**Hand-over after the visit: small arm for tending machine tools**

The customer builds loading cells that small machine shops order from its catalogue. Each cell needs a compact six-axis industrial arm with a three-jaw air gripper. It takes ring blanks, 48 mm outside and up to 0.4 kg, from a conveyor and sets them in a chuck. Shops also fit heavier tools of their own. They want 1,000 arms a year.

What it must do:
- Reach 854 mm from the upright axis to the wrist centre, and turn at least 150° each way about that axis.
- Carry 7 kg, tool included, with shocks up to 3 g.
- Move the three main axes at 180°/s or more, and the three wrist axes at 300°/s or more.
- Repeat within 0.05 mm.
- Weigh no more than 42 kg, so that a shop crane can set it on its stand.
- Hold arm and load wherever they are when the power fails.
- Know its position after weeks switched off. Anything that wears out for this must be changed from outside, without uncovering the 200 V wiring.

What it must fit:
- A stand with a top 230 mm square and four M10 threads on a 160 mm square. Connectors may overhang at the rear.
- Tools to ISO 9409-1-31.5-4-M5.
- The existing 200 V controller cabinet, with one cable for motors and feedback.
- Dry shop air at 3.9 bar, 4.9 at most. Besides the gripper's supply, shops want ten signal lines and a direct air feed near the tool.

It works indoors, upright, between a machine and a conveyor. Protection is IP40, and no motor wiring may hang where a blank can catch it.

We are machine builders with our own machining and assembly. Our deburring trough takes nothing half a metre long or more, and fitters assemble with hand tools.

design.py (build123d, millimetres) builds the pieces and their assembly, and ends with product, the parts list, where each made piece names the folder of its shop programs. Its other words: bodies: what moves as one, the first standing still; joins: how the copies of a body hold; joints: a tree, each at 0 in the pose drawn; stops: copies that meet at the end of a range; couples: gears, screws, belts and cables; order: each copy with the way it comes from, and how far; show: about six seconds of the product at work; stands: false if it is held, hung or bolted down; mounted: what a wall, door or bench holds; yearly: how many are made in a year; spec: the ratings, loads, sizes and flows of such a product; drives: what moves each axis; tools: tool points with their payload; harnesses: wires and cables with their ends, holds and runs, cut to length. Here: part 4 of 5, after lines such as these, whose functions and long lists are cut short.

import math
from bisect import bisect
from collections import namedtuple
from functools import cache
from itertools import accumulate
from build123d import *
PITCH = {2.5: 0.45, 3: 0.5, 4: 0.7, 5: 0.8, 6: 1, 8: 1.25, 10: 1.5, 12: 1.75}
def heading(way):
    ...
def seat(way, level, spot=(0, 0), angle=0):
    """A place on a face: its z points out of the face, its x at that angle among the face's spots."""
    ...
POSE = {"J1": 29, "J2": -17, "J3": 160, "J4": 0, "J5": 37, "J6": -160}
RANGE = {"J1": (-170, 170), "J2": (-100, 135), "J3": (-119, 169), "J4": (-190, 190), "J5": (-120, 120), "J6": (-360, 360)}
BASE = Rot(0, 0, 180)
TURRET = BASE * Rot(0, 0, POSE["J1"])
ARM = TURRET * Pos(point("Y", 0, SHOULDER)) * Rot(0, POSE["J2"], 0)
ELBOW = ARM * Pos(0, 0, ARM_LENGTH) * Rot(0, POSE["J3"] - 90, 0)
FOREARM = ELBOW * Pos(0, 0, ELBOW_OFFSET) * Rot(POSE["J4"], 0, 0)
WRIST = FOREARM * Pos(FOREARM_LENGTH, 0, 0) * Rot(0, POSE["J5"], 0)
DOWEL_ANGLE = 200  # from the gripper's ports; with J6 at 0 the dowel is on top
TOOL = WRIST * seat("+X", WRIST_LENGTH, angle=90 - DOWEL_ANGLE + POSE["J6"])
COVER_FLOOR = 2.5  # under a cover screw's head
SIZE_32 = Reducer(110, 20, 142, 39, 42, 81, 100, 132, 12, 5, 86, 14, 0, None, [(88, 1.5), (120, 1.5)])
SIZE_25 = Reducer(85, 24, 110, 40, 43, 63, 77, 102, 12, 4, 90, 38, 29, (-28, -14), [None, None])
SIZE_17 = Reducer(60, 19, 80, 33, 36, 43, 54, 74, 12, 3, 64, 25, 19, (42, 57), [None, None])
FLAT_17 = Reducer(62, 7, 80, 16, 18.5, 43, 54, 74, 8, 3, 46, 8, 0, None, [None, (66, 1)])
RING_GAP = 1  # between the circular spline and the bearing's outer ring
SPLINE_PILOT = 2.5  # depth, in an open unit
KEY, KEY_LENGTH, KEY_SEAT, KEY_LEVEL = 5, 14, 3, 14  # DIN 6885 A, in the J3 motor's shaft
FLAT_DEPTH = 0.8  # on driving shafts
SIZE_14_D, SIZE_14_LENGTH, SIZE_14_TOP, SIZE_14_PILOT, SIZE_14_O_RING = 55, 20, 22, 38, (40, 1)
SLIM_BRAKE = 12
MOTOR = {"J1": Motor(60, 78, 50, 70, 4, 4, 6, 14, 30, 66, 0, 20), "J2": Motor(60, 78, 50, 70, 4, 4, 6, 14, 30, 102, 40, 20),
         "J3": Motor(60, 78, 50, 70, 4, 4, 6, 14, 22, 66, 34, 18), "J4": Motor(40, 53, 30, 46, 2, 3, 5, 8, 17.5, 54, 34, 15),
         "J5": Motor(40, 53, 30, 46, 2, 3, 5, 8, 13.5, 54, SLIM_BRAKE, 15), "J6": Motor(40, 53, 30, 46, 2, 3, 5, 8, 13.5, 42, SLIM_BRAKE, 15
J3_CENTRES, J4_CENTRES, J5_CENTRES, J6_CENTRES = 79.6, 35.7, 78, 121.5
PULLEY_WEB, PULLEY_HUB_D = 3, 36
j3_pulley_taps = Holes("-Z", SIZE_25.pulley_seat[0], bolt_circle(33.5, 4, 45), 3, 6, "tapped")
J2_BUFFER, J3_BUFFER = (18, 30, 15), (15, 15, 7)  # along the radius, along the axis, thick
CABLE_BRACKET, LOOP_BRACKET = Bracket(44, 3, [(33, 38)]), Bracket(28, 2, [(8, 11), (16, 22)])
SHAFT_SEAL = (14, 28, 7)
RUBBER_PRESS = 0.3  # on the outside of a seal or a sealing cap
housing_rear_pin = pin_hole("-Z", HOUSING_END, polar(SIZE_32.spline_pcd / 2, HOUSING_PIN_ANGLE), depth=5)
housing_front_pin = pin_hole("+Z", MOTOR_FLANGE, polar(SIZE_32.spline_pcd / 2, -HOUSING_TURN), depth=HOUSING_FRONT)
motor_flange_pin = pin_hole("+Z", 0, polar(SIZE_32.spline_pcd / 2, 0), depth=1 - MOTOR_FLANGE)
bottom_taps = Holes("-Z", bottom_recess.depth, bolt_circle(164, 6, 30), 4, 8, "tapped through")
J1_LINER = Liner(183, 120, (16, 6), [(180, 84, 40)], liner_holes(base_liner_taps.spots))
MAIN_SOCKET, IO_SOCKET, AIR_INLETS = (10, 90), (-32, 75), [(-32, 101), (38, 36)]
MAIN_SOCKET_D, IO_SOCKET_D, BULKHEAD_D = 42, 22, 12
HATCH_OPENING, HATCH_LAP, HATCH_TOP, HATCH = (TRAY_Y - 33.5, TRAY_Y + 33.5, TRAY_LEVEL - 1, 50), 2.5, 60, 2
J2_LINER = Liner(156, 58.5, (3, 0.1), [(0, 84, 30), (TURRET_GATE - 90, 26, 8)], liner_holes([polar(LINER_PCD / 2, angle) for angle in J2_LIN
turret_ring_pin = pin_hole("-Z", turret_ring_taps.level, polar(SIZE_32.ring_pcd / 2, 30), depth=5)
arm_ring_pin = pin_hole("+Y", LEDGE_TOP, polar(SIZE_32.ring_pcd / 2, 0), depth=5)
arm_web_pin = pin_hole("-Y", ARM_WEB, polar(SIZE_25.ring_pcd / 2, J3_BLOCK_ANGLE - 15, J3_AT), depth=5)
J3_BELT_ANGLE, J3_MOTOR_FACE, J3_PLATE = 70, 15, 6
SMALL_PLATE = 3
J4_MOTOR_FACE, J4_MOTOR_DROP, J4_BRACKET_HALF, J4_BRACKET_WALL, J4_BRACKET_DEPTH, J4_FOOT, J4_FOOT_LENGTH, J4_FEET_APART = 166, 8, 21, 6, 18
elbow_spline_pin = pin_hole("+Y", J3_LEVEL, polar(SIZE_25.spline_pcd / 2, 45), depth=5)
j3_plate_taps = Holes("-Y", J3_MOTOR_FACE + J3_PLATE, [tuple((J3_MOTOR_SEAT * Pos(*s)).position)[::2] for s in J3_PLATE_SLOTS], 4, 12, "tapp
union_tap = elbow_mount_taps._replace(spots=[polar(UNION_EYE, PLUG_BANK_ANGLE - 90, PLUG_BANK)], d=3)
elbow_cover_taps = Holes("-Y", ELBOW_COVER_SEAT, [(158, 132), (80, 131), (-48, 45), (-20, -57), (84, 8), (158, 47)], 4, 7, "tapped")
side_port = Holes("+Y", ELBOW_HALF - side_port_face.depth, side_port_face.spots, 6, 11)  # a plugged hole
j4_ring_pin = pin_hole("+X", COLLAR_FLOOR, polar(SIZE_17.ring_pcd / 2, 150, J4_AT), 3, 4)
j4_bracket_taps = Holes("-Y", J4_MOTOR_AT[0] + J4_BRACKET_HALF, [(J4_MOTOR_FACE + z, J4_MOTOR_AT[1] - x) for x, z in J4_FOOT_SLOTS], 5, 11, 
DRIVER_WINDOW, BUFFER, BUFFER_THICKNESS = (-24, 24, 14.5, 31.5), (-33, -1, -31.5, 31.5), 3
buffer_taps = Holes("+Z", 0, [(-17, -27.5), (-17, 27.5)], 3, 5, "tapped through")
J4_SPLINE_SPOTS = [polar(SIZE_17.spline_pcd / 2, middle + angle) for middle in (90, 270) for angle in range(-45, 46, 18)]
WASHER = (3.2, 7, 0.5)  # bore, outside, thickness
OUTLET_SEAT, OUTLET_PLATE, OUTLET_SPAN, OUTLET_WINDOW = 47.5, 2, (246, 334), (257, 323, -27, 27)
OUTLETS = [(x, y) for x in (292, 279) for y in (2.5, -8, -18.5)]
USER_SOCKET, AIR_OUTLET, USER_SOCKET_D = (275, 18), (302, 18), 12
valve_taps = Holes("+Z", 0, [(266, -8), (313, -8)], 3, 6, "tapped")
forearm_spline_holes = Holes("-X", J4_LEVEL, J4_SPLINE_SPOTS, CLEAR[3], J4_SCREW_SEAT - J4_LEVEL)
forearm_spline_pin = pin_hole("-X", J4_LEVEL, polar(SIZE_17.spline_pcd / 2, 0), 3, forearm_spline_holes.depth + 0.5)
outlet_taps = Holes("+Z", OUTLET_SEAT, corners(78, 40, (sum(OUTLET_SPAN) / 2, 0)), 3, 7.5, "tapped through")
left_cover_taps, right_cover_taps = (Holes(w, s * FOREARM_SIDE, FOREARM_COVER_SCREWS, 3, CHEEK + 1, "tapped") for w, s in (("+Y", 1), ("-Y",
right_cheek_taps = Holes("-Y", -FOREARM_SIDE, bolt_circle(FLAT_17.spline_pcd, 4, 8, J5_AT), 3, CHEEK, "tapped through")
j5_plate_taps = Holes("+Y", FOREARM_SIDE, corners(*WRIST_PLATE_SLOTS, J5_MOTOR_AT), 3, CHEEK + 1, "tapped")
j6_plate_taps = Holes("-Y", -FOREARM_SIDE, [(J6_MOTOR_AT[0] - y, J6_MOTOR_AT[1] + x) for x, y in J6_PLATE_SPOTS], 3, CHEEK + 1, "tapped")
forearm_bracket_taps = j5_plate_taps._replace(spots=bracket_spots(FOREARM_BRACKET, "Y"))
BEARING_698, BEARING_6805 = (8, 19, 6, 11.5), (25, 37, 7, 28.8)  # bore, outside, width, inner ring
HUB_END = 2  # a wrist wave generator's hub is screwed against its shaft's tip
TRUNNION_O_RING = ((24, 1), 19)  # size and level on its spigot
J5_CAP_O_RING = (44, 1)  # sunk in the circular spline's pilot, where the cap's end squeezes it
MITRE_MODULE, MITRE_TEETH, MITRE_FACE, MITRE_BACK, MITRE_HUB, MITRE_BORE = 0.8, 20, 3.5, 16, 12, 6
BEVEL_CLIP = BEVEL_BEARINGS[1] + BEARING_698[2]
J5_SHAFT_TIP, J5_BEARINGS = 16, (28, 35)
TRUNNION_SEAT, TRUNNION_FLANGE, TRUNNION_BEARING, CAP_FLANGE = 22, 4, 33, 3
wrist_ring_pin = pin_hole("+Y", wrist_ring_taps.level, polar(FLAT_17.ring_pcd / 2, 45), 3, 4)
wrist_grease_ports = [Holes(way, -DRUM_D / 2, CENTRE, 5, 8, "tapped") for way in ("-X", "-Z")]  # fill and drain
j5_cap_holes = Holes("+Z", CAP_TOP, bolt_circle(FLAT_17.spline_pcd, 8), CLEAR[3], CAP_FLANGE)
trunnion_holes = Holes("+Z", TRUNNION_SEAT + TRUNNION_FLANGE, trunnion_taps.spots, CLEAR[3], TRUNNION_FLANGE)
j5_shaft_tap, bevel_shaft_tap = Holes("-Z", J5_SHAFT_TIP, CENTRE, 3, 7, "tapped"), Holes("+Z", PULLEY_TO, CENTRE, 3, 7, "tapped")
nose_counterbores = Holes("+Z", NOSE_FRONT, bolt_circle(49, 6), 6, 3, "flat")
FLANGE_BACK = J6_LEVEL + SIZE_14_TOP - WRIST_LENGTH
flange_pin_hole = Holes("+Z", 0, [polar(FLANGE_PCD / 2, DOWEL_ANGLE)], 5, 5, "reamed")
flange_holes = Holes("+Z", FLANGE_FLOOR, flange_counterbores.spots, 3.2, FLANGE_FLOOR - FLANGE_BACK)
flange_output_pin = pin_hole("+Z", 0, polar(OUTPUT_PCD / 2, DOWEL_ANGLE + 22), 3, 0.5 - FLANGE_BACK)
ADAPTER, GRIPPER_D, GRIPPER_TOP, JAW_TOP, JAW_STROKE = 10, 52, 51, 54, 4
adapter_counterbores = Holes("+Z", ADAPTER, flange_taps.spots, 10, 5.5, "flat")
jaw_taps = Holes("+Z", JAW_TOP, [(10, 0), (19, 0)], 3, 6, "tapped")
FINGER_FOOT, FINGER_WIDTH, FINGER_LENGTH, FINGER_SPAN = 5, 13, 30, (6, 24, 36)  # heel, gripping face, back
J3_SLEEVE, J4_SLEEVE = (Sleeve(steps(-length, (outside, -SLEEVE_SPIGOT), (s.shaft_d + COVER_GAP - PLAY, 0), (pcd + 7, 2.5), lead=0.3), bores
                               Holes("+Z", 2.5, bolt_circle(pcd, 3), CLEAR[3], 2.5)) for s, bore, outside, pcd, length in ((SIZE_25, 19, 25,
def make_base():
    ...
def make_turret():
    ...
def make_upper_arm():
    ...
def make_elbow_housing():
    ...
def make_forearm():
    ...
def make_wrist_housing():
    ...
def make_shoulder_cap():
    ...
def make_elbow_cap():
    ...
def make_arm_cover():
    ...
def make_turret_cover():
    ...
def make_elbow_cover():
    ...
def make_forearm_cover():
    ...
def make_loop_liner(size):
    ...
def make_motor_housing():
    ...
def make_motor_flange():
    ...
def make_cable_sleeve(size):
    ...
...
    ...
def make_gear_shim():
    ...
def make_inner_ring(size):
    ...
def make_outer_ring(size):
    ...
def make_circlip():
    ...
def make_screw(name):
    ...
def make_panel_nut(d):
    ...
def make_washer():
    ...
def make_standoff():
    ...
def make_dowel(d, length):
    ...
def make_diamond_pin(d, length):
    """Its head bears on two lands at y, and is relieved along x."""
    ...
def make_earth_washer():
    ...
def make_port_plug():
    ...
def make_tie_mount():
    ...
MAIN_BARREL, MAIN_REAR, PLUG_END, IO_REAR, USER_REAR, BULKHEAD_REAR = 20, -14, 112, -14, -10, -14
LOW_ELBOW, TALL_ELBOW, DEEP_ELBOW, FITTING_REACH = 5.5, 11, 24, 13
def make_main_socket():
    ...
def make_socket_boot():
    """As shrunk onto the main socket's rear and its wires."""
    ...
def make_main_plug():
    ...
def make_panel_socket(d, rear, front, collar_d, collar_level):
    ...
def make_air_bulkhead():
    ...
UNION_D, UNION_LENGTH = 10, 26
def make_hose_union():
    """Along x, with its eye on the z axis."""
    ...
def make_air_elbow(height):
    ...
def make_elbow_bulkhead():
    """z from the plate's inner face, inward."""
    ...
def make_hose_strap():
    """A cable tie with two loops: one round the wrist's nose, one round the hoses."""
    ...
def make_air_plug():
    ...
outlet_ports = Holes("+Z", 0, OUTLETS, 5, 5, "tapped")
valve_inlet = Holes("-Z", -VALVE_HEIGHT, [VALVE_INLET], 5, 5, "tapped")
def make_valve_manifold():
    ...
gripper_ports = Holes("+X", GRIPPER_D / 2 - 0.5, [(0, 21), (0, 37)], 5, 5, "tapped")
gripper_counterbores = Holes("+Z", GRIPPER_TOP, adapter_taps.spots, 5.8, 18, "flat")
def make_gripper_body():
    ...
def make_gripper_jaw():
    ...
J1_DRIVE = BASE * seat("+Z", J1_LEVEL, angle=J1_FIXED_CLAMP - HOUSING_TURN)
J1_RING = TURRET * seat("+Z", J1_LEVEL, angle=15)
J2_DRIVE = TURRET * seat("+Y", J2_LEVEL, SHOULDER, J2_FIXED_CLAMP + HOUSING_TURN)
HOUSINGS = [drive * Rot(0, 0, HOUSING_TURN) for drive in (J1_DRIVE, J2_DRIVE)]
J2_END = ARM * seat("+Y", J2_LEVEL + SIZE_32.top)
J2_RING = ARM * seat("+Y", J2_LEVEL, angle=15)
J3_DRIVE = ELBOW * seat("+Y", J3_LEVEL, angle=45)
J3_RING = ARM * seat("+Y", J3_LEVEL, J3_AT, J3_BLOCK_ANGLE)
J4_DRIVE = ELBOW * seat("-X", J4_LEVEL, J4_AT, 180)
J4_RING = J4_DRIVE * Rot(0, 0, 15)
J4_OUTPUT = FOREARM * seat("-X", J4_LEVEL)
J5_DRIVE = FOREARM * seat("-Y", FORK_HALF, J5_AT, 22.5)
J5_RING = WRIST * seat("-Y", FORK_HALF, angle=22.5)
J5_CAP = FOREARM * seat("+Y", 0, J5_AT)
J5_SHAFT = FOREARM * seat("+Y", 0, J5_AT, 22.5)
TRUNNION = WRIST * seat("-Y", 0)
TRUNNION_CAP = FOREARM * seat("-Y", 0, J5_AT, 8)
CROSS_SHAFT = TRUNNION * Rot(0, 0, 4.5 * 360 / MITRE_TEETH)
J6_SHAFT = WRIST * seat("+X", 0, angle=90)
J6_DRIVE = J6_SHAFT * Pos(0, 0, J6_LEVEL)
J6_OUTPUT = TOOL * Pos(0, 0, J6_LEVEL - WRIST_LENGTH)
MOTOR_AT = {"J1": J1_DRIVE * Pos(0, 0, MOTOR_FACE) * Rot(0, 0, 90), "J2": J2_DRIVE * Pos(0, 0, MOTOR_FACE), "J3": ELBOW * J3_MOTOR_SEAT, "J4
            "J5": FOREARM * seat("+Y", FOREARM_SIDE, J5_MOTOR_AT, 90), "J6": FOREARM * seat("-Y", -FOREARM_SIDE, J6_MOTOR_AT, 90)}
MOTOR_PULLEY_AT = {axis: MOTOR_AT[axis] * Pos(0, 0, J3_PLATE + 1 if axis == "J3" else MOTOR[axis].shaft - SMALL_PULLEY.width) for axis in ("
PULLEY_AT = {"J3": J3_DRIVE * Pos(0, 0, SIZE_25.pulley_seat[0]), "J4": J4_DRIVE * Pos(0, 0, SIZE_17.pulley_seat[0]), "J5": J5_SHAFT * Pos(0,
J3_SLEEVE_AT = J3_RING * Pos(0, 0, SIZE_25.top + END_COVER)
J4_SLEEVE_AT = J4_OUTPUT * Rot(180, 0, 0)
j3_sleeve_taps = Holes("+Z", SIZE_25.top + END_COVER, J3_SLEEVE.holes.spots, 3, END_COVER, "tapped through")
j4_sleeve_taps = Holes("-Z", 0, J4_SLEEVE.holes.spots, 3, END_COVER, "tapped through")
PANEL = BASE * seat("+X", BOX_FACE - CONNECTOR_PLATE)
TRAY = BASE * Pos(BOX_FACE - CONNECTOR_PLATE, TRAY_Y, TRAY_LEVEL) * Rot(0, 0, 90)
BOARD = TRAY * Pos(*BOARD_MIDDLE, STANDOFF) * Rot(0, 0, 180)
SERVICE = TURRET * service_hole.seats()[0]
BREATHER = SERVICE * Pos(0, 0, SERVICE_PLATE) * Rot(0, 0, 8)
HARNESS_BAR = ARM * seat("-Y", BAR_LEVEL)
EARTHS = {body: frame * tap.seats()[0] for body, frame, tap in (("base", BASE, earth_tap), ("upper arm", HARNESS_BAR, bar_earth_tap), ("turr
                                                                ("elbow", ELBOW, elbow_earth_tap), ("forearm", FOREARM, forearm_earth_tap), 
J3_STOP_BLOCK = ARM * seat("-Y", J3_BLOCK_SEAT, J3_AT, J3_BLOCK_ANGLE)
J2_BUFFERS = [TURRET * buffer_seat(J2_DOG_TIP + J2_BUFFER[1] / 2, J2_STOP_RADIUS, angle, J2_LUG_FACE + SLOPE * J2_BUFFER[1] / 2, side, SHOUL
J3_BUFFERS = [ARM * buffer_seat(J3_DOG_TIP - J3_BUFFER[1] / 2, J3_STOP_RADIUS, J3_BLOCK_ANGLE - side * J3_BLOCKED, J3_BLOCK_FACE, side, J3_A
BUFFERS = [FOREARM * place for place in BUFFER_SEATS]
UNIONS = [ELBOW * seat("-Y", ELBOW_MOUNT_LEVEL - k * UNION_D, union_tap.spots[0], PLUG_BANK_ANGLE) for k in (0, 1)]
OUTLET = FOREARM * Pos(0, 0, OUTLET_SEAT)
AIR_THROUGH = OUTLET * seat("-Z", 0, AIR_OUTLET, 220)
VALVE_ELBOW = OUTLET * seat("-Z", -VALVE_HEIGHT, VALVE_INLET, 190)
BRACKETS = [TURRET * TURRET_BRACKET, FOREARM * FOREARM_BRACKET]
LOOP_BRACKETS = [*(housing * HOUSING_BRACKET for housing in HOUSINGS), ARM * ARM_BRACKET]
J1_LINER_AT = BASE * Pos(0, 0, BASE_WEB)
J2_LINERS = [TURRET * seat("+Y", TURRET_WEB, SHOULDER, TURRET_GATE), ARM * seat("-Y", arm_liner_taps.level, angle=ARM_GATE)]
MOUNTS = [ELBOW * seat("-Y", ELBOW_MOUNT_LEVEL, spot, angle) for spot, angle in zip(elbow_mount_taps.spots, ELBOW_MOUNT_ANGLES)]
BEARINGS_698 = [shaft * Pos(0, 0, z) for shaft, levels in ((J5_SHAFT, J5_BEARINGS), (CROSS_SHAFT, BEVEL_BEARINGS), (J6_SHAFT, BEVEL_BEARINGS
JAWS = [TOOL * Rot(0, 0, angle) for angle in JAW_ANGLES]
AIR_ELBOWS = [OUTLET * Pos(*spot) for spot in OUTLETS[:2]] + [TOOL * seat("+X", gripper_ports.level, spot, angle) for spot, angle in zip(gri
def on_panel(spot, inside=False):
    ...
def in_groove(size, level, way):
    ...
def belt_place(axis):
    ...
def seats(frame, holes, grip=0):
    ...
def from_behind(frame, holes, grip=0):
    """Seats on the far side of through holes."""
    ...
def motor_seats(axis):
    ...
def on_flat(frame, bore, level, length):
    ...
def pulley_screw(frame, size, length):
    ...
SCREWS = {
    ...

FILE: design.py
    "J3 motor plate": ("ISO4762 M4x16", "elbow", seats(ELBOW, j3_plate_taps, J3_PLATE)),
    "J4 ring": ("ISO4762 M3x22", "elbow", from_behind(J4_RING, ring_holes(SIZE_17), -RING_GAP)),
    "J4 motor": ("ISO4762 M3x10", "elbow", motor_seats("J4")),
    "J4 motor bracket": ("ISO4762 M5x20", "elbow", seats(ELBOW, j4_bracket_taps, J4_FOOT)),
    "unions": ("ISO4762 M3x25", "elbow", seats(ELBOW, union_tap, 2 * UNION_D)),
    "elbow cover": ("ISO7380 M4x8", "elbow", seats(ELBOW, elbow_cover_taps, COVER_FLOOR)),
    "J4 sleeve": ("ISO7380 M3x6", "forearm", seats(J4_SLEEVE_AT, J4_SLEEVE.holes)),
    "J4 spline": ("ISO4762 M3x16", "forearm", from_behind(FOREARM, forearm_spline_holes, WASHER[2])),  # drawn to 3.5 kN, 120 MPa under the washer
    **{f"buffer {k}": ("ISO7380 M3x8", "forearm", seats(place, buffer_taps, BUFFER_THICKNESS)) for k, place in enumerate(BUFFERS, 1)},
    "forearm bracket": ("ISO7380 M3x8", "forearm", seats(FOREARM, forearm_bracket_taps, CABLE_BRACKET.thickness)),
    "J5 motor": ("ISO4762 M3x8", "forearm", motor_seats("J5")),
    "J6 motor": ("ISO4762 M3x8", "forearm", motor_seats("J6")),
    "J5 motor plate": ("ISO7380 M3x8", "forearm", seats(FOREARM, j5_plate_taps, SMALL_PLATE)),
    "J6 motor plate": ("ISO7380 M3x8", "forearm", seats(FOREARM, j6_plate_taps, SMALL_PLATE)),
    "J5 cap": ("ISO4762 M3x16", "forearm", seats(J5_CAP, j5_cap_holes)),
    "trunnion cap": ("ISO7380 M3x8", "forearm", seats(FOREARM, right_cheek_taps, CAP_FLANGE)),
    "valves": ("ISO7380 M3x6", "forearm", seats(OUTLET, valve_taps, OUTLET_PLATE)),
    "outlet plate": ("ISO7380 M3x8", "forearm", seats(FOREARM, outlet_taps, OUTLET_PLATE)),
    "left cover": ("ISO7380 M3x8", "forearm", seats(FOREARM, left_cover_taps, COVER_FLOOR)),
    "right cover": ("ISO7380 M3x8", "forearm", seats(FOREARM, right_cover_taps, COVER_FLOOR)),
    "J5 ring": ("ISO4762 M3x16", "wrist", from_behind(J5_RING, ring_holes(FLAT_17), -RING_GAP)),
    "trunnion": ("ISO4762 M3x10", "wrist", seats(TRUNNION, trunnion_holes)),
    **{f"wrist {name}": ("ISO4026 M5x6", "wrist", seats(WRIST, port, -0.5)) for name, port in zip(("fill", "drain"), wrist_grease_ports)},
    "J5 wave generator": ("ISO4762 M3x8", "J5 input", seats(J5_SHAFT, j5_shaft_tap, HUB_END)),
    "J6 wave generator": ("ISO4762 M3x8", "J6 input", seats(J6_SHAFT, bevel_shaft_tap, HUB_END)),
    "nose": ("ISO4762 M3x30", "wrist", seats(J6_SHAFT, nose_counterbores, -nose_counterbores.depth)),
    "tool flange": ("ISO4762 M3x8", "flange", seats(TOOL, flange_holes)),
    "adapter": ("ISO4762 M5x12", "flange", seats(TOOL, adapter_counterbores, -adapter_counterbores.depth)),
    "gripper": ("ISO4762 M3x30", "flange", seats(TOOL, gripper_counterbores, -gripper_counterbores.depth)),
    **{f"finger {k}": ("ISO4762 M3x10", f"jaw {k}", seats(jaw, jaw_taps, FINGER_FOOT)) for k, jaw in enumerate(JAWS, 1)},
    "J3 motor pulley": ("ISO4026 M4x5", "J3 rotor", pulley_screw(MOTOR_PULLEY_AT["J3"], J3_MOTOR_PULLEY, 5 + FLAT_DEPTH + KEY - KEY_SEAT)),
    **{f"{axis} motor pulley": ("ISO4026 M3x6", f"{axis} rotor", pulley_screw(MOTOR_PULLEY_AT[axis], SMALL_PULLEY, 6)) for axis in ("J4", "J5", "J6")},
    "J3 pulley": ("ISO4762 M3x8", "J3 input", seats(J3_DRIVE, j3_pulley_taps, PULLEY_WEB)),
    "J4 pulley": ("ISO4026 M3x6", "J4 input", pulley_screw(PULLEY_AT["J4"], J4_PULLEY, 6)),
    "J5 pulley": ("ISO4026 M3x6", "J5 input", pulley_screw(PULLEY_AT["J5"], SMALL_PULLEY, 6)),
    "J6 pulley": ("ISO4026 M3x6", "J6 cross shaft", pulley_screw(PULLEY_AT["J6"], SMALL_PULLEY, 6)),
    "cross shaft gear": ("ISO4026 M3x4", "J6 cross shaft", on_flat(CROSS_SHAFT, MITRE_BORE, mitre_tap.spots[0][1], 4)),
    "J6 input gear": ("ISO4026 M3x4", "J6 input", on_flat(J6_SHAFT, MITRE_BORE, mitre_tap.spots[0][1], 4)),
}
SCREW_KINDS = {"ISO4762": "Cap screw", "ISO7380": "Button screw", "ISO4026": "Set screw", "ISO10642": "Countersunk screw"}


def screws_of(size):
    return [place * make_screw(size) for kind, _, places in SCREWS.values() if kind == size for place in places]


# Dowels clock each drive to its links: size, body, the copy that each is pressed into, and its foot
DOWELS = {
    **{f"{axis} housing": ((4, 10), body, f"Motor housing-{k}", seats(HOUSINGS[k - 1], housing_rear_pin, -5)) for k, axis, body in ((1, "J1", "base"), (2, "J2", "turret"))},
    "J1 spline": ((4, 10), "base", "Motor flange-1", seats(J1_DRIVE, motor_flange_pin, -5)),
    "J2 spline": ((4, 10), "turret", "Motor flange-2", seats(J2_DRIVE, motor_flange_pin, -5)),
    **{f"{axis} flange": ((4, 10), body, f"Motor flange-{k}", [seats(HOUSINGS[k - 1], housing_front_pin, 6)[0] * Rot(180, 0, 0)]) for k, axis, body in ((1, "J1", "base"), (2, "J2", "turret"))},
    "J1 ring": ((4, 10), "turret", "Turret-1", seats(TURRET, turret_ring_pin, -5)),
    "J2 ring": ((4, 10), "upper arm", "Upper arm-1", seats(ARM, arm_ring_pin, -5)),
    "J3 ring": ((4, 10), "upper arm", "Upper arm-1", seats(ARM, arm_web_pin, -5)),
    "J3 spline": ((4, 10), "elbow", "Elbow housing-1", seats(ELBOW, elbow_spline_pin, -5)),
    "J4 ring": ((3, 8), "elbow", "Elbow housing-1", seats(ELBOW, j4_ring_pin, -4)),
    "J4 spline": ((3, 8), "forearm", "Forearm-1", seats(FOREARM, forearm_spline_pin, -4)),
    "J5 ring": ((3, 8), "wrist", "Wrist housing-1", seats(WRIST, wrist_ring_pin, -4)),
    "tool flange": ((3, 8), "flange", "J6 flexspline-1", seats(TOOL, flange_output_pin, FLANGE_BACK - 4)),
}
# On J1 to J3 and J5 a close pilot centres each part, far from its pin: these are diamond pins, relieved toward the axis, which take up 0.1 of error in that distance
DIAMOND_PINS = {group: drive for axis, drive in (("J1", J1_DRIVE), ("J2", J2_DRIVE), ("J3", J3_DRIVE), ("J5", J5_DRIVE)) for group in DOWELS if group.startswith(axis)}


def dowel_piece(group):
    d, length = DOWELS[group][0]
    return f"{'Diamond pin' if group in DIAMOND_PINS else 'Dowel'} {d}x{length}"


def placed_dowel(group):
    size, _, _, (place,) = DOWELS[group]
    if group not in DIAMOND_PINS:
        return place * make_dowel(*size)
    axis = (place.inverse() * DIAMOND_PINS[group]).position
    return place * Rot(0, 0, math.degrees(math.atan2(axis.Y, axis.X))) * make_diamond_pin(*size)


def dowels_of(piece):
    return [placed_dowel(group) for group in DOWELS if dowel_piece(group) == piece]


if __name__ == "__main__":
    housing, motor_flange, bracket, finger = make_motor_housing(), make_motor_flange(), make_cable_bracket(CABLE_BRACKET), make_finger()
    loop_bracket, j2_liner, j2_buffer, j3_buffer, washer = make_cable_bracket(LOOP_BRACKET), make_loop_liner(J2_LINER), make_stop_buffer(J2_BUFFER), make_stop_buffer(J3_BUFFER), make_washer()
    spline_32, inner_32, outer_32, flexspline_32, generator_32 = (make(SIZE_32) for make in (make_circular_spline, make_roller_inner_ring, make_roller_outer_ring, make_flexspline, make_wave_generator))
    seal_32, shaft_seal = make_lip_seal(*seal_room(SIZE_32)), make_lip_seal(SHAFT_SEAL[0], SHAFT_SEAL[1] + RUBBER_PRESS, 2 - SHAFT_SEAL[2], 2)
    wrist_pulley, motor_pulley, bevel_shaft, mitre_gear = make_pulley(SMALL_PULLEY), make_flanged_pulley(SMALL_PULLEY), make_bevel_shaft(), make_mitre_gear()
    inner_698, outer_698, circlip, tie_mount, jaw = make_inner_ring(BEARING_698), make_outer_ring(BEARING_698), make_circlip(), make_tie_mount(), make_gripper_jaw()
    bulkhead, bulkhead_nut, air_elbow, air_plug, union, standoff = make_air_bulkhead(), make_panel_nut(BULKHEAD_D), make_air_elbow(TALL_ELBOW), make_air_plug(), make_hose_union(), make_standoff()
    (spline_o_32, brim_o_32), (_, brim_o_17) = SIZE_32.o_rings, FLAT_17.o_rings
    assembly = Compound(children=[
        BASE * make_base(),  # Base-1
        BASE * seat("-Z", bottom_taps.level) * make_bottom_plate(),  # Bottom plate-1
        *[place * make_earth_washer() for place in EARTHS.values()],  # Earth lock washer
        PANEL * make_connector_plate(),  # Connector plate-1
        on_panel(MAIN_SOCKET) * make_main_socket(),  # Main socket-1
        on_panel(MAIN_SOCKET) * make_socket_boot(),  # Socket boot-1
        on_panel(MAIN_SOCKET) * make_main_plug(),  # Main plug-1

        on_panel(IO_SOCKET) * make_panel_socket(IO_SOCKET_D, IO_REAR, 12, 27, 0),  # Signal socket-1
        on_panel(IO_SOCKET, inside=True) * make_panel_nut(IO_SOCKET_D),  # Signal socket nut-1
        on_panel(AIR_INLETS[0]) * bulkhead,  # Valve air bulkhead-1
        on_panel(AIR_INLETS[1]) * bulkhead,  # Tool air bulkhead-1
        *[on_panel(spot, inside=True) * bulkhead_nut for spot in AIR_INLETS],  # Panel nut
        PANEL * Pos(0, 0, -HATCH) * make_battery_hatch(),  # Battery hatch-1
        TRAY * make_battery_tray(),  # Battery tray-1
        *[TRAY * Pos(*spot) * standoff for spot in standoff_holes.spots],  # Standoff
        BOARD * make_backup_board(),  # Backup board-1
        *[mount * tie_mount for mount in MOUNTS],  # Tie mount
        *[place * bracket for place in BRACKETS],  # Cable bracket
        *[place * loop_bracket for place in LOOP_BRACKETS],  # Loop bracket
        J1_LINER_AT * make_loop_liner(J1_LINER),  # J1 loop liner-1
        *[place * j2_liner for place in J2_LINERS],  # J2 loop liner

        *[place * housing for place in HOUSINGS],  # Motor housing
        *[drive * motor_flange for drive in (J1_DRIVE, J2_DRIVE)],  # Motor flange
        *[drive * shaft_seal for drive in (J1_DRIVE, J2_DRIVE)],  # Shaft seal
        *[drive * in_groove(spline_o_32, 0, 1) * make_o_ring(spline_o_32) for drive in (J1_DRIVE, J2_DRIVE)],  # O-ring 88
        *[ring * in_groove(brim_o_32, SIZE_32.top, -1) * make_o_ring(brim_o_32) for ring in (J1_RING, J2_RING)],  # O-ring 120
        MOTOR_AT["J1"] * make_stator(MOTOR["J1"]),  # J1 motor stator-1
        MOTOR_AT["J1"] * make_rotor(MOTOR["J1"]),  # J1 motor rotor-1
        MOTOR_AT["J1"] * make_encoder(MOTOR["J1"]),  # J1 encoder-1
        J1_DRIVE * Rot(0, 0, 90) * generator_32,  # J1 wave generator-1
        J1_DRIVE * spline_32,  # J1 circular spline-1
        J1_DRIVE * inner_32,  # J1 cross roller inner ring-1
        J1_RING * outer_32,  # J1 cross roller outer ring-1
        J1_RING * flexspline_32,  # J1 flexspline-1
        J1_RING * seal_32,  # J1 output seal-1

        TURRET * make_turret(),  # Turret-1
        TURRET * make_turret_cover(),  # Turret cover-1
        SERVICE * make_service_plate(),  # Service plate-1
        BREATHER * air_elbow,  # Breather elbow-1
        MOTOR_AT["J2"] * make_stator(MOTOR["J2"]),  # J2 motor stator-1
        MOTOR_AT["J2"] * make_rotor(MOTOR["J2"]),  # J2 motor rotor-1
        MOTOR_AT["J2"] * make_brake(MOTOR["J2"]),  # J2 brake-1
        MOTOR_AT["J2"] * make_encoder(MOTOR["J2"]),  # J2 encoder-1
        J2_DRIVE * generator_32,  # J2 wave generator-1
        J2_DRIVE * spline_32,  # J2 circular spline-1
        J2_DRIVE * inner_32,  # J2 cross roller inner ring-1
        J2_RING * outer_32,  # J2 cross roller outer ring-1
        J2_RING * flexspline_32,  # J2 flexspline-1
        J2_RING * seal_32,  # J2 output seal-1
        J2_END * make_end_plate(),  # End plate-1
        J2_END * make_sealing_cap(),  # Sealing cap-1

        ARM * make_upper_arm(),  # Upper arm-1
        ARM * make_shoulder_cap(),  # Shoulder cap-1
        ARM * make_elbow_cap(),  # Elbow cap-1
        ARM * make_arm_cover(),  # Arm cover-1
        HARNESS_BAR * make_harness_bar(),  # Harness bar-1
        J3_STOP_BLOCK * make_j3_stop_block(),  # J3 stop block-1
        *[place * j2_buffer for place in J2_BUFFERS],  # J2 buffer
        *[place * j3_buffer for place in J3_BUFFERS],  # J3 buffer
        J3_SLEEVE_AT * make_cable_sleeve(J3_SLEEVE),  # J3 cable sleeve-1
        J3_RING * make_flexspline(SIZE_25, j3_sleeve_taps),  # J3 flexspline-1
        J3_RING * make_roller_outer_ring(SIZE_25),  # J3 cross roller outer ring-1
        J3_RING * make_lip_seal(*seal_room(SIZE_25)),  # J3 output seal-1
        J3_DRIVE * make_roller_inner_ring(SIZE_25),  # J3 cross roller inner ring-1
        J3_DRIVE * make_circular_spline(SIZE_25),  # J3 circular spline-1
        J3_DRIVE * make_wave_generator(SIZE_25),  # J3 wave generator-1
        PULLEY_AT["J3"] * make_pulley(J3_PULLEY),  # J3 pulley-1
        belt_place("J3") * make_belt(J3_MOTOR_PULLEY, J3_PULLEY, J3_CENTRES),  # J3 belt-1
        MOTOR_PULLEY_AT["J3"] * make_flanged_pulley(J3_MOTOR_PULLEY),  # J3 motor pulley-1
        MOTOR_AT["J3"] * make_key(),  # Key-1
        MOTOR_AT["J3"] * make_j3_motor_plate(),  # J3 motor plate-1
        MOTOR_AT["J3"] * make_stator(MOTOR["J3"]),  # J3 motor stator-1
        MOTOR_AT["J3"] * make_rotor(MOTOR["J3"]),  # J3 motor rotor-1
        MOTOR_AT["J3"] * make_brake(MOTOR["J3"]),  # J3 brake-1
        MOTOR_AT["J3"] * make_encoder(MOTOR["J3"]),  # J3 encoder-1

        ELBOW * make_elbow_housing(),  # Elbow housing-1
        ELBOW * make_elbow_cover(),  # Elbow cover-1
        ELBOW * side_port.seats()[0] * make_port_plug(),  # Port plug-1
        UNIONS[0] * union,  # Valve air union-1
        UNIONS[1] * union,  # Tool air union-1
        MOTOR_AT["J4"] * make_j4_motor_bracket(),  # J4 motor bracket-1
        MOTOR_AT["J4"] * make_stator(MOTOR["J4"]),  # J4 motor stator-1
        MOTOR_AT["J4"] * make_rotor(MOTOR["J4"]),  # J4 motor rotor-1
        MOTOR_AT["J4"] * make_brake(MOTOR["J4"]),  # J4 brake-1
        MOTOR_AT["J4"] * make_encoder(MOTOR["J4"]),  # J4 encoder-1
        *[MOTOR_PULLEY_AT[axis] * motor_pulley for axis in ("J4", "J5", "J6")],  # Motor pulley
        belt_place("J4") * make_belt(SMALL_PULLEY, J4_PULLEY, J4_CENTRES),  # J4 belt-1
        PULLEY_AT["J4"] * make_pulley(J4_PULLEY),  # J4 pulley-1
        J4_DRIVE * make_wave_generator(SIZE_17),  # J4 wave generator-1
        J4_RING * make_flexspline(SIZE_17),  # J4 flexspline-1
        J4_RING * make_roller_outer_ring(SIZE_17),  # J4 cross roller outer ring-1
        J4_RING * make_lip_seal(*seal_room(SIZE_17)),  # J4 output seal-1
        J4_OUTPUT * make_roller_inner_ring(SIZE_17),  # J4 cross roller inner ring-1
        J4_OUTPUT * make_circular_spline(SIZE_17, j4_sleeve_taps),  # J4 circular spline-1
        J4_SLEEVE_AT * make_cable_sleeve(J4_SLEEVE),  # J4 cable sleeve-1

        FOREARM * make_forearm(),  # Forearm-1
        *[place * washer for place in from_behind(FOREARM, forearm_spline_holes)],  # Washer
        *[FOREARM * Rot(turn, 0, 0) * make_forearm_cover() for turn in (0, 180)],  # Forearm cover
        *[place * make_wrist_buffer() for place in BUFFERS],  # Wrist buffer
        OUTLET * make_outlet_plate(),  # Outlet plate-1
        OUTLET * make_valve_manifold(),  # Valve manifold-1
        OUTLET * Pos(*USER_SOCKET, OUTLET_PLATE) * make_panel_socket(USER_SOCKET_D, USER_REAR, 10, 14, -OUTLET_PLATE - 2.5),  # User socket-1
        AIR_THROUGH * make_elbow_bulkhead(),  # Elbow bulkhead-1
        *[OUTLET * Pos(*spot, OUTLET_PLATE) * bulkhead_nut for spot in (AIR_OUTLET, USER_SOCKET)],  # Panel nut
        VALVE_ELBOW * make_air_elbow(LOW_ELBOW),  # Valve elbow-1
        *[place * air_elbow for place in AIR_ELBOWS[:2]],  # Outlet elbow
        *[OUTLET * Pos(*spot) * air_plug for spot in OUTLETS[2:]],  # Outlet plug
        MOTOR_AT["J5"] * make_wrist_motor_plate(),  # Wrist motor plate-1
        MOTOR_AT["J6"] * make_j6_motor_plate(),  # J6 motor plate-1
        MOTOR_AT["J5"] * make_stator(MOTOR["J5"]),  # J5 motor stator-1
        MOTOR_AT["J5"] * make_rotor(MOTOR["J5"]),  # J5 motor rotor-1
        MOTOR_AT["J5"] * make_brake(MOTOR["J5"]),  # J5 brake-1
        MOTOR_AT["J5"] * make_encoder(MOTOR["J5"]),  # J5 encoder-1
        MOTOR_AT["J6"] * make_stator(MOTOR["J6"]),  # J6 motor stator-1
        MOTOR_AT["J6"] * make_rotor(MOTOR["J6"]),  # J6 motor rotor-1
        MOTOR_AT["J6"] * make_brake(MOTOR["J6"]),  # J6 brake-1
        MOTOR_AT["J6"] * make_encoder(MOTOR["J6"]),  # J6 encoder-1
        belt_place("J5") * make_belt(SMALL_PULLEY, SMALL_PULLEY, J5_CENTRES),  # J5 belt-1
        belt_place("J6") * make_belt(SMALL_PULLEY, SMALL_PULLEY, J6_CENTRES),  # J6 belt-1
        *[PULLEY_AT[axis] * wrist_pulley for axis in ("J5", "J6")],  # Wrist pulley
        J5_CAP * make_j5_bearing_cap(),  # J5 bearing cap-1
        J5_DRIVE * in_groove(J5_CAP_O_RING, SPLINE_PILOT, -1) * make_o_ring(J5_CAP_O_RING),  # O-ring 44-1
        J5_SHAFT * make_j5_input_shaft(),  # J5 input shaft-1
        *[place * inner_698 for place in BEARINGS_698],  # Bearing 698 inner
        *[place * outer_698 for place in BEARINGS_698],  # Bearing 698 outer
        *[shaft * Pos(0, 0, z) * circlip for shaft, z in ((J5_SHAFT, J5_BEARINGS[0] - 1), (CROSS_SHAFT, BEVEL_CLIP), (J6_SHAFT, BEVEL_CLIP))],  # Circlip
        J5_DRIVE * make_wave_generator(FLAT_17),  # J5 wave generator-1
        J5_DRIVE * make_circular_spline(FLAT_17),  # J5 circular spline-1
        J5_DRIVE * make_roller_inner_ring(FLAT_17),  # J5 cross roller inner ring-1
        J5_RING * make_roller_outer_ring(FLAT_17),  # J5 cross roller outer ring-1
        J5_RING * make_flexspline(FLAT_17),  # J5 flexspline-1
        J5_RING * make_lip_seal(*seal_room(FLAT_17)),  # J5 output seal-1
        J5_RING * in_groove(brim_o_17, FLAT_17.top, -1) * make_o_ring(brim_o_17),  # O-ring 66-1

        WRIST * make_wrist_housing(),  # Wrist housing-1
        TRUNNION * make_trunnion(),  # Trunnion-1
        TRUNNION * Pos(0, 0, TRUNNION_O_RING[1]) * make_o_ring(TRUNNION_O_RING[0]),  # O-ring 24-1
        TRUNNION * Pos(0, 0, TRUNNION_BEARING) * make_inner_ring(BEARING_6805),  # Bearing 6805 inner-1
        TRUNNION * Pos(0, 0, TRUNNION_BEARING) * make_outer_ring(BEARING_6805),  # Bearing 6805 outer-1
        TRUNNION_CAP * make_trunnion_cap(),  # Trunnion cap-1
        *[shaft * bevel_shaft for shaft in (CROSS_SHAFT, J6_SHAFT)],  # Bevel shaft
        *[shaft * mitre_gear for shaft in (CROSS_SHAFT, J6_SHAFT)],  # Mitre gear
        *[shaft * make_gear_shim() for shaft in (CROSS_SHAFT, J6_SHAFT)],  # Gear shim
        J6_DRIVE * make_j6_wave_generator(),  # J6 wave generator-1
        J6_DRIVE * make_j6_reducer_housing(),  # J6 circular spline-1
        J6_OUTPUT * make_j6_flexspline(),  # J6 flexspline-1
        J6_DRIVE * in_groove(SIZE_14_O_RING, 0, 1) * make_o_ring(SIZE_14_O_RING),  # O-ring 40-1
        J6_SHAFT * make_wrist_nose(),  # Wrist nose-1
        TOOL * make_tool_flange(),  # Tool flange-1

        TOOL * Pos(*flange_pin_hole.spots[0], -flange_pin_hole.depth) * Rot(0, 0, DOWEL_ANGLE) * make_diamond_pin(flange_pin_hole.d, 10),  # Diamond pin 5x10-1
        J6_SHAFT * make_hose_strap(),  # Hose strap-1
        TOOL * make_gripper_adapter(),  # Gripper adapter-1
        TOOL * make_gripper_body(),  # Gripper body-1
        *[place * make_air_elbow(LOW_ELBOW) for place in AIR_ELBOWS[2:]],  # Gripper elbow
        *[place * jaw for place in JAWS],  # Gripper jaw
        *[place * Pos(0, 0, JAW_TOP) * finger for place in JAWS],  # Finger

        *screws_of("ISO4762 M3x6"),  # Cap screw M3x6
        *screws_of("ISO4762 M3x8"),  # Cap screw M3x8
        *screws_of("ISO4762 M3x10"),  # Cap screw M3x10
        *screws_of("ISO4762 M3x16"),  # Cap screw M3x16
        *screws_of("ISO4762 M3x22"),  # Cap screw M3x22
        *screws_of("ISO4762 M3x25"),  # Cap screw M3x25
        *screws_of("ISO4762 M3x30"),  # Cap screw M3x30
        *screws_of("ISO4762 M4x10"),  # Cap screw M4x10
        *screws_of("ISO4762 M4x12"),  # Cap screw M4x12
        *screws_of("ISO4762 M4x16"),  # Cap screw M4x16
        *screws_of("ISO4762 M4x25"),  # Cap screw M4x25
        *screws_of("ISO4762 M4x40"),  # Cap screw M4x40
        *screws_of("ISO4762 M5x12"),  # Cap screw M5x12
        *screws_of("ISO4762 M5x20"),  # Cap screw M5x20
        *screws_of("ISO4762 M5x30"),  # Cap screw M5x30
        *screws_of("ISO4762 M5x35"),  # Cap screw M5x35
        *screws_of("ISO4762 M6x20"),  # Cap screw M6x20
        *screws_of("ISO4762 M12x20"),  # Cap screw M12x20
        *screws_of("ISO7380 M3x6"),  # Button screw M3x6
        *screws_of("ISO7380 M3x8"),  # Button screw M3x8
        *screws_of("ISO7380 M4x6"),  # Button screw M4x6
        *screws_of("ISO7380 M4x8"),  # Button screw M4x8
        *screws_of("ISO7380 M4x12"),  # Button screw M4x12
        *screws_of("ISO10642 M3x8"),  # Countersunk screw M3x8
        *screws_of("ISO4026 M3x4"),  # Set screw M3x4
        *screws_of("ISO4026 M3x6"),  # Set screw M3x6
        *screws_of("ISO4026 M4x5"),  # Set screw M4x5
        *screws_of("ISO4026 M5x6"),  # Set screw M5x6
        *dowels_of("Dowel 3x8"),  # Dowel 3x8
        *dowels_of("Diamond pin 4x10"),  # Diamond pin 4x10
        *dowels_of("Diamond pin 3x8"),  # Diamond pin 3x8
    ])


# ---------------------------------------------------------------- pieces
def made(folder, material, finish):
    return {"folder": folder, "material": material, "finish": finish}


def bought(name, grams, finish="steel", material="steel", threads=(), **more):
    return {"bought": name, "grams": grams, "finish": finish, "material": material, **({"threads": list(threads)} if threads else {}), **more}


def thread(male, d, pitch, start, end):
    return {"male": male, "d": d, "pitch": pitch, "from": [0, 0, start], "to": [0, 0, end]}


def motor_pieces(axis, watts, grams, holds=0):
    m = MOTOR[axis]
    name = f"AC servo motor {watts} W 200 V, {m.frame} frame, shaft {m.shaft_d}x{m.shaft}{' to order' * (m.shaft < rotor_tap.level)}, 17-bit absolute encoder" + f", {'slim ' * (m.brake == SLIM_BRAKE)}24 V spring brake of {holds} N m" * bool(m.brake)
    pieces = {f"{axis} motor stator": bought(name, grams[0], "black paint"), f"{axis} motor rotor": bought(name, grams[1], threads=rotor_tap.threads() * (m.shaft == rotor_tap.level)),
              f"{axis} encoder": bought(name, grams[2], "#8c1c1c plastic", "PBT-GF30")}
    return pieces | ({f"{axis} brake": bought(name, grams[3], "dark grey paint")} if m.brake else {})


def reducer_pieces(axis, s, name, grams, spline_threads=(), brim_threads=(), shaft_threads=()):
    return {f"{axis} circular spline": bought(name, grams[0], threads=[*spline_taps(s).threads(), *spline_threads]), f"{axis} flexspline": bought(name, grams[1], threads=brim_threads),
            f"{axis} wave generator": bought(name, grams[2], threads=shaft_threads), f"{axis} cross roller inner ring": bought(name, grams[3]), f"{axis} cross roller outer ring": bought(name, grams[4], "blackened steel"),
            f"{axis} output seal": bought(name, grams[5], "black rubber", "rubber NBR")}


def screw_piece(size):
    standard, thread_size = size.split()
    return f"{SCREW_KINDS[standard]} {thread_size}"


WHITE_PAINT, WHITE_PLASTIC = "#ebe9dd paint", "#ebe9dd plastic"
CAST = "aluminium A356"  # ordered in T6; the foundry's heat treatment isn't a step of the routes
BAR, SHEET, PLATE, SHAFT = "aluminium 6061-T6", "steel DC01", "structural steel S355", "alloy steel 42CrMo4"
J6_REDUCER = "strain wave reducer CSD-14-50-2UH-SP with crossed roller bearing, output to order: 6 x M3 and a pin hole on 28"
BRIGHT_SCREWS = ("ISO4762 M5x12", "ISO4762 M12x20", "ISO7380 M3x8", "ISO7380 M4x6", "ISO7380 M4x8", "ISO7380 M4x12")
GRIPPER = "three-jaw air gripper MHS3-32D, double-acting cylinder of 32 bore"
PIECES = {
    "Base": made("base", CAST, "#1c4a8c paint"),
    "Turret": made("turret", CAST, WHITE_PAINT),
    "Upper arm": made("upper_arm", CAST, WHITE_PAINT),
    "Elbow housing": made("elbow_housing", CAST, WHITE_PAINT),
    "Forearm": made("forearm", CAST, WHITE_PAINT),
    "Wrist housing": made("wrist_housing", CAST, WHITE_PAINT),
    "Turret cover": made("turret_cover", "ABS", WHITE_PLASTIC),
    "Shoulder cap": made("shoulder_cap", "ABS", WHITE_PLASTIC),
    "Elbow cap": made("elbow_cap", "ABS", WHITE_PLASTIC),
    "Arm cover": made("arm_cover", "ABS", WHITE_PLASTIC),
    "Elbow cover": made("elbow_cover", "ABS", WHITE_PLASTIC),
    "Forearm cover": made("forearm_cover", "ABS", WHITE_PLASTIC),
    "Motor housing": made("motor_housing", BAR, "aluminium"),
    "Motor flange": made("motor_flange", BAR, "aluminium"),
    "J3 cable sleeve": made("j3_cable_sleeve", "acetal (POM)", "white plastic"),
    "J4 cable sleeve": made("j4_cable_sleeve", "acetal (POM)", "white plastic"),
    "J5 bearing cap": made("j5_bearing_cap", BAR, "aluminium"),
    "Trunnion cap": made("trunnion_cap", BAR, "aluminium"),
    "Trunnion": made("trunnion", SHAFT, "steel"),
    "J5 input shaft": made("j5_input_shaft", SHAFT, "steel"),
    "Bevel shaft": made("bevel_shaft", SHAFT, "steel"),
    "Wrist nose": made("wrist_nose", BAR, "#161616 anodised"),
    "Tool flange": made("tool_flange", SHAFT, "blackened steel"),
    "Gripper adapter": made("gripper_adapter", BAR, "aluminium"),
    "Finger": made("finger", BAR, "aluminium"),
    "Bottom plate": made("bottom_plate", SHEET, "zinc steel"),
    "Connector plate": made("connector_plate", SHEET, "zinc steel"),
    "Service plate": made("service_plate", "stainless steel 304", "stainless steel"),
    "End plate": made("end_plate", BAR, "aluminium"),
    "J3 motor plate": made("j3_motor_plate", BAR, "aluminium"),
    "J4 motor bracket": made("j4_motor_bracket", BAR, "aluminium"),
    "J3 stop block": made("j3_stop_block", PLATE, "zinc steel"),
    "Wrist buffer": made("wrist_buffer", "rubber NBR", "black rubber"),
    "Wrist motor plate": made("wrist_motor_plate", PLATE, "zinc steel"),
    "Outlet plate": made("outlet_plate", SHEET, WHITE_PAINT),
    "Harness bar": made("harness_bar", PLATE, "zinc steel"),
    "Cable bracket": made("cable_bracket", "mild steel S235", "zinc steel"),
    "Battery tray": made("battery_tray", SHEET, "zinc steel"),
    "Backup board": made("backup_board", "FR4", "green"),
    "Battery hatch": made("battery_hatch", SHEET, "zinc steel"),
    "Loop bracket": made("loop_bracket", "mild steel S235", "zinc steel"),
    "J1 loop liner": made("j1_loop_liner", "HDPE", "white plastic"),
    "J2 loop liner": made("j2_loop_liner", "HDPE", "white plastic"),
    "J2 buffer": made("j2_buffer", "TPU", "#ebe9dd rubber"),
    "J3 buffer": made("j3_buffer", "TPU", "#ebe9dd rubber"),
    "J6 motor plate": made("j6_motor_plate", PLATE, "zinc steel"),
    **motor_pieces("J1", 400, (780, 260, 60)),
    **motor_pieces("J2", 600, (1200, 440, 60, 500), 1.9),
    **motor_pieces("J3", 400, (780, 280, 60, 500), 1.3),
    **motor_pieces("J4", 100, (300, 100, 30, 220), 0.32),
    **motor_pieces("J5", 100, (300, 100, 30, 100), 0.32),
    **motor_pieces("J6", 50, (220, 80, 30, 100), 0.16),
    **reducer_pieces("J1", SIZE_32, "strain wave reducer SHG-32-100-2SO with crossed roller bearing", (680, 260, 380, 620, 990, 10)),
    **reducer_pieces("J2", SIZE_32, "strain wave reducer SHG-32-120-2SO with crossed roller bearing", (680, 260, 380, 620, 990, 10)),
    **reducer_pieces("J3", SIZE_25, "hollow strain wave reducer SHG-25-100-2UH with crossed roller bearing", (540, 300, 520, 300, 435, 5), brim_threads=j3_sleeve_taps.threads(), shaft_threads=j3_pulley_taps.threads()),
    **reducer_pieces("J4", SIZE_17, "hollow strain wave reducer SHG-17-80-2UH with crossed roller bearing", (250, 190, 200, 140, 217, 3), spline_threads=j4_sleeve_taps.threads()),
    **reducer_pieces("J5", FLAT_17, "flat strain wave reducer SHD-17-80-2SH with crossed roller bearing", (85, 60, 55, 95, 123, 2)),
    "J6 circular spline": bought(J6_REDUCER, 205),
    "J6 flexspline": bought(J6_REDUCER, 100, threads=j6_output_taps.threads()),
    "J6 wave generator": bought(J6_REDUCER, 45),
    "J3 motor pulley": bought("flanged timing pulley 5GT, 22 teeth, bore 14 with keyway", 26, "aluminium", "aluminium", J3_MOTOR_PULLEY.screw_hole.threads()),
    "J3 pulley": bought("timing pulley 5GT, 32 teeth, stepped bore 38 with four screw holes", 36, "aluminium", "aluminium"),
    "Motor pulley": bought("flanged timing pulley 3GT, 25 teeth, D bore 8", 11, "aluminium", "aluminium", SMALL_PULLEY.screw_hole.threads()),
    "J4 pulley": bought("timing pulley 3GT with hub, 35 teeth, D bore 25", 16, "aluminium", "aluminium", J4_PULLEY.screw_hole.threads()),
    "Wrist pulley": bought("timing pulley 3GT, 25 teeth, D bore 8", 9, "aluminium", "aluminium", SMALL_PULLEY.screw_hole.threads()),
    "Key": bought("parallel key DIN 6885 A 5x5x14", 2.5),
    "J3 belt": bought("timing belt 295-5GT-9", 11, "black rubber", "rubber"),
    "J4 belt": bought("timing belt 162-3GT-6", 2.5, "black rubber", "rubber"),
    "J5 belt": bought("timing belt 231-3GT-6", 3.5, "black rubber", "rubber"),
    "J6 belt": bought("timing belt 318-3GT-6", 5, "black rubber", "rubber"),
    "Mitre gear": bought("hardened mitre gear, module 0.8, 20 teeth, D bore 6", 8, threads=mitre_tap.threads()),
    "Bearing 698 inner": {"bought": "BEARING 698"},
    "Bearing 698 outer": {"bought": "BEARING 698"},
    "Bearing 6805 inner": {"bought": "BEARING 6805"},
    "Bearing 6805 outer": {"bought": "BEARING 6805"},
    "Circlip": bought("circlip DIN 472 19x1", 1, "blackened steel", "spring steel", flexible=True),
    "Gear shim": bought("shim ring DIN 988 6x12x0.3", 0.2),
    "Sealing cap": bought("sealing cap 13x4.5", 2, "black rubber", "rubber NBR"),
    "Shaft seal": bought("shaft seal 14x28x7", 5, "black rubber", "rubber NBR"),
    **{f"O-ring {bore}": {"bought": f"ORING {bore}x{cord}"} for bore, cord in (*SIZE_32.o_rings, FLAT_17.o_rings[1], SIZE_14_O_RING, J5_CAP_O_RING, TRUNNION_O_RING[0])},
    "Main socket": bought("round flange receptacle, 60 poles, 250 V 13 A", 110, "#161616 anodised", "aluminium", [thread(True, 44, 1.5, 7, MAIN_BARREL)]),
    "Main plug": bought("round cable plug with boot, 60 poles, 250 V 13 A", 210, "black plastic", "aluminium", [thread(False, 44, 1.5, 7, MAIN_BARREL)]),
    "Signal socket": bought("round panel socket M22, 19 poles", 30, "nickel", "zinc", [thread(True, IO_SOCKET_D, 1, 0, IO_REAR)]),
    "Signal socket nut": bought("panel nut M22x1", 5, "nickel", "brass", [thread(False, IO_SOCKET_D, 1, 0, 3)]),
    "User socket": bought("M12 panel socket, 12 poles, fitted from behind", 14, "nickel", "brass", [thread(True, USER_SOCKET_D, 1, 0, 10)]),
    **{f"{line} air bulkhead": bought(f"push-in bulkhead union M12x1 for {d} mm hose", 16, "brass", "brass", [thread(True, BULKHEAD_D, 1, 0, BULKHEAD_REAR)]) for line, d in (("Valve", 4), ("Tool", 6))},
    "Elbow bulkhead": bought("push-in bulkhead elbow M12x1 for 4 mm hose", 20, "brass", "brass", [thread(True, BULKHEAD_D, 1, 0, -9)]),
    "Panel nut": bought("panel nut M12x1", 1.4, "nickel", "brass", [thread(False, BULKHEAD_D, 1, 0, 3)]),
    "Outlet elbow": bought("push-in elbow M5 for 4 mm hose, red", 4, "#c0281e plastic", "PBT-GF30", [thread(True, 5, PITCH[5], 0, -3.5)]),
    "Outlet plug": bought("push-in fitting M5 with red blanking plug", 3, "#c0281e plastic", "PBT-GF30", [thread(True, 5, PITCH[5], 0, -3.5)]),
    "Gripper elbow": bought("miniature metal push-in elbow M5 for 4 mm hose", 7, "nickel", "brass", [thread(True, 5, PITCH[5], 0, -3.5)]),
    "Valve elbow": bought("miniature push-in elbow M5 for 4 mm hose", 3, "white plastic", "PBT-GF30", [thread(True, 5, PITCH[5], 0, -3.5)]),
    "Hose strap": bought("cable tie with two loops, 4.8 wide", 1.5, "black plastic", "PA6"),

    "Breather elbow": bought("metal push-in elbow M5 for 6 mm hose", 8, "nickel", "brass", [thread(True, 5, PITCH[5], 0, -3.5)]),
    "Valve manifold": bought("manifold with three 5/2 double solenoid valves, 24 V 0.5 W", 120, "aluminium", "aluminium", outlet_ports.threads() + valve_taps.threads() + valve_inlet.threads()),
    "Gripper body": bought(GRIPPER, 205, "aluminium", "aluminium", gripper_ports.threads()),
    "Gripper jaw": bought(GRIPPER, 11, threads=jaw_taps.threads()),
    "Port plug": bought("ribbed rubber plug for a 6 mm hole", 0.4, "#ebe9dd rubber", "rubber EPDM"),
    "Earth lock washer": bought("serrated lock washer DIN 6798 A 4.3", 0.1, "zinc steel", "spring steel"),
    "Tie mount": bought("saddle cable tie mount, screw M4", 1, "white plastic", "PA6"),
    "Socket boot": bought("heat-shrink boot with adhesive, 600 V, for a shell of 42", 8, "black rubber", "rubber EPDM"),
    **{f"{line} air union": bought(f"straight push-in union with fixing eye for {d} mm hose", 4, "white plastic", "PBT-GF30") for line, d in (("Valve", 4), ("Tool", "6 and 4"))},
    "Dowel 3x8": {"bought": "ISO2338 3x8"},
    "Diamond pin 4x10": bought("diamond locating pin 4x10, shank p6, head 3.96", 0.7),
    "Diamond pin 3x8": bought("diamond locating pin 3x8, shank s6, head 2.96", 0.3),
    "Standoff": {"bought": "STANDOFF M3x8"},
    "Washer": {"bought": "ISO7089 M3"},
    "Diamond pin 5x10": bought("diamond locating pin 5x10, shank p6, head 4.96", 1.2),
    **{screw_piece(size): {"bought": size, **({"finish": "zinc steel"} if size in BRIGHT_SCREWS else {})} for size, _, _ in SCREWS.values()},
}


# ---------------------------------------------------------------- bodies and joints
def copies(piece, *numbers):
    return [f"{piece}-{k}" for k in numbers]


def ones(*pieces):
    return [f"{piece}-1" for piece in pieces]


def screw_copies(group):
    size, _, places = SCREWS[group]
    before = sum(len(SCREWS[other][2]) for other in list(SCREWS)[:list(SCREWS).index(group)] if SCREWS[other][0] == size)
    return copies(screw_piece(size), *range(before + 1, before + len(places) + 1))


def dowel_copy(group):
    piece = dowel_piece(group)
    return f"{piece}-{[other for other in DOWELS if dowel_piece(other) == piece].index(group) + 1}"


def motor_case(axis):
    return ones(f"{axis} motor stator", f"{axis} encoder") + ones(f"{axis} brake") * bool(MOTOR[axis].brake)


def spline_side(axis):
    return ones(f"{axis} circular spline", f"{axis} cross roller inner ring")


def ring_side(axis):
    return ones(f"{axis} flexspline", f"{axis} cross roller outer ring", f"{axis} output seal")


def at(frame, x=0, y=0, z=0):
    return (frame * Pos(x, y, z)).position


def along(frame, way="+Z"):
    return at(frame, *(heading(way) if isinstance(way, str) else Vector(way).normalized())) - at(frame)


J4_WASHERS = copies("Washer", *range(1, len(J4_SPLINE_SPOTS) + 1))
MEMBERS = {
    "base": ones("Base", "Bottom plate", "Connector plate", "Main socket", "Socket boot", "Main plug", "Signal socket", "Signal socket nut", "Battery hatch", "Battery tray", "Backup board")
    + ones("Loop bracket", "J1 loop liner", "Motor housing", "Motor flange", "Shaft seal", "O-ring 88", "Valve air bulkhead", "Tool air bulkhead")
    + copies("Earth lock washer", 1, 6) + copies("Panel nut", 1, 2) + copies("Standoff", 1, 2, 3, 4) + motor_case("J1") + spline_side("J1"),
    "turret": ones("Turret", "Turret cover", "Service plate", "Breather elbow", "Cable bracket", "J2 loop liner", "O-ring 120") + ["Loop bracket-2", "Motor housing-2", "Motor flange-2", "Shaft seal-2", "O-ring 88-2"]
    + ["Earth lock washer-3"] + copies("J2 buffer", 1, 2) + ring_side("J1") + motor_case("J2") + spline_side("J2"),
    "upper arm": ones("Upper arm", "Shoulder cap", "Elbow cap", "Arm cover", "End plate", "Sealing cap", "Harness bar", "J3 cable sleeve", "J3 stop block")
    + ["Earth lock washer-2", "Loop bracket-3", "J2 loop liner-2", "O-ring 120-2"] + copies("J3 buffer", 1, 2) + ring_side("J2") + ring_side("J3"),
    "elbow": ones("Elbow housing", "Elbow cover", "Port plug", "J3 motor plate", "J4 motor bracket", "J3 belt", "J4 belt", "Valve air union", "Tool air union") + ["Earth lock washer-4"] + copies("Tie mount", 1, 2, 3)
    + spline_side("J3") + motor_case("J3") + motor_case("J4") + ring_side("J4"),
    "forearm": ones("Forearm", "J4 cable sleeve", "Outlet plate", "Valve manifold", "Valve elbow", "Elbow bulkhead", "User socket", "J5 belt", "J6 belt", "J5 bearing cap", "Trunnion cap", "Bearing 6805 outer", "Circlip", "O-ring 44")
    + ["Cable bracket-2", "Earth lock washer-5"] + copies("Wrist buffer", 1, 2) + copies("Forearm cover", 1, 2) + ones("Wrist motor plate", "J6 motor plate") + copies("Panel nut", 3, 4) + copies("Outlet elbow", 1, 2) + copies("Outlet plug", 1, 2, 3, 4)
    + J4_WASHERS + copies("Bearing 698 outer", 1, 2) + spline_side("J4") + motor_case("J5") + motor_case("J6") + spline_side("J5"),
    "wrist": ones("Wrist housing", "Trunnion", "Wrist nose", "Hose strap", "Bearing 6805 inner", "J6 circular spline", "O-ring 66", "O-ring 40", "O-ring 24") + copies("Circlip", 2, 3) + copies("Bearing 698 outer", 3, 4, 5, 6) + ring_side("J5"),
    "flange": ones("Tool flange", "J6 flexspline", "Diamond pin 5x10", "Gripper adapter", "Gripper body") + copies("Gripper elbow", 1, 2),
    **{f"jaw {k}": [f"Gripper jaw-{k}", f"Finger-{k}"] for k in (1, 2, 3)},
    "J1 rotor": ones("J1 motor rotor", "J1 wave generator"),
    "J2 rotor": ones("J2 motor rotor", "J2 wave generator"),
    "J3 rotor": ones("J3 motor rotor", "J3 motor pulley", "Key"),
    "J3 input": ones("J3 wave generator", "J3 pulley"),
    "J4 rotor": ["J4 motor rotor-1", "Motor pulley-1"],
    "J4 input": ones("J4 wave generator", "J4 pulley"),
    "J5 rotor": ["J5 motor rotor-1", "Motor pulley-2"],
    "J5 input": ones("J5 input shaft", "J5 wave generator", "Wrist pulley") + copies("Bearing 698 inner", 1, 2),
    "J6 rotor": ["J6 motor rotor-1", "Motor pulley-3"],
    "J6 cross shaft": ["Bevel shaft-1", "Mitre gear-1", "Gear shim-1", "Wrist pulley-2"] + copies("Bearing 698 inner", 3, 4),
    "J6 input": ["Bevel shaft-2", "Mitre gear-2", "Gear shim-2", "J6 wave generator-1"] + copies("Bearing 698 inner", 5, 6),
}


def axis_joint(name, on, moves, frame, way):
    return {"name": name, "type": "hinge", "on": on, "moves": moves, "at": at(frame), "axis": along(frame, way), "range": [end - POSE[name] for end in RANGE[name]]}


def shaft_joint(name, on, frame, way="+Z"):
    return {"name": name, "type": "hinge", "on": on, "moves": name, "at": at(frame), "axis": along(frame, way)}


def reduction(shaft, axis, ratio, output="flexspline"):
    return {"follows": shaft, "drive": axis, "ratio": ratio, "between": ones(f"{axis} wave generator", f"{axis} {output}"), "unit": True}


def servo(axis, rated, peak, speed, **more):
    return {"joint": axis, "by": ones(f"{axis} motor stator", f"{axis} motor rotor"), "rated": rated, "peak": peak, "speed": speed, "brake": bool(MOTOR[axis].brake), **more}


# ---------------------------------------------------------------- order of assembly
def put(names, frame=None, way="+Z", travel=60):
    names = [names] if isinstance(names, str) else names
    return {"put": names} if frame is None else {"put": names, "from": along(frame, way), "travel": travel}


def screw_in(group, travel=None):
    size, _, places = SCREWS[group]
    return put(screw_copies(group), places[0], travel=travel or int(size.rpartition("x")[2]) + 10)


def lead_in(names, frame, *moves):
    """By several moves (x, y, z) of a frame, from the place outward."""
    return {"put": names, "path": [at(frame, *move) - at(frame) for move in moves]}


def unit(name, *steps):
    return {"group": name, "steps": list(steps)}


def whole_motor(axis):
    return motor_case(axis) + ones(f"{axis} motor rotor")


def whole_reducer(axis):
    return spline_side(axis) + ring_side(axis) + ones(f"{axis} wave generator")


def bearing(k):
    return [f"Bearing 698 inner-{k}", f"Bearing 698 outer-{k}"]


def pin(group):
    return put(dowel_copy(group), DOWELS[group][3][0], travel=30)


def earth(body):
    return put(f"Earth lock washer-{list(EARTHS).index(body) + 1}", EARTHS[body], travel=20), screw_in(f"{body} earth")


def tie_mount_on(k):
    return put(f"Tie mount-{k}", MOUNTS[k - 1]), screw_in(f"tie mount {k}")


def loop_bracket_on(k):
    return put(f"Loop bracket-{k}", LOOP_BRACKETS[k - 1]), screw_in(f"loop bracket {k}")


def buffers_on(axis, places):
    return [put(f"{axis} buffer-{k}", place, travel=10) for k, place in enumerate(places, 1)]


def cartridge(axis, k, drive):
    return unit(f"{axis} cartridge", put(f"Motor flange-{k}"), put(f"Shaft seal-{k}", drive), pin(f"{axis} spline"), pin(f"{axis} flange"), screw_in(f"{axis} grease"), put(whole_motor(axis), drive, "-Z"), screw_in(f"{axis} motor"),
                put(f"O-ring 88-{k}", drive), put(whole_reducer(axis), drive), screw_in(f"{axis} wave generator"), put(f"Motor housing-{k}", drive, "-Z", 200), screw_in(f"{axis} spline"),
                pin(f"{axis} housing"), put(f"O-ring 120-{k}", drive))


def belt_motor(axis, plate, pulley, *key):
    return unit(f"{axis} motor", put(whole_motor(axis)), *key, put(plate, MOTOR_AT[axis]), screw_in(f"{axis} motor"), put(pulley, MOTOR_AT[axis]), screw_in(f"{axis} motor pulley"))
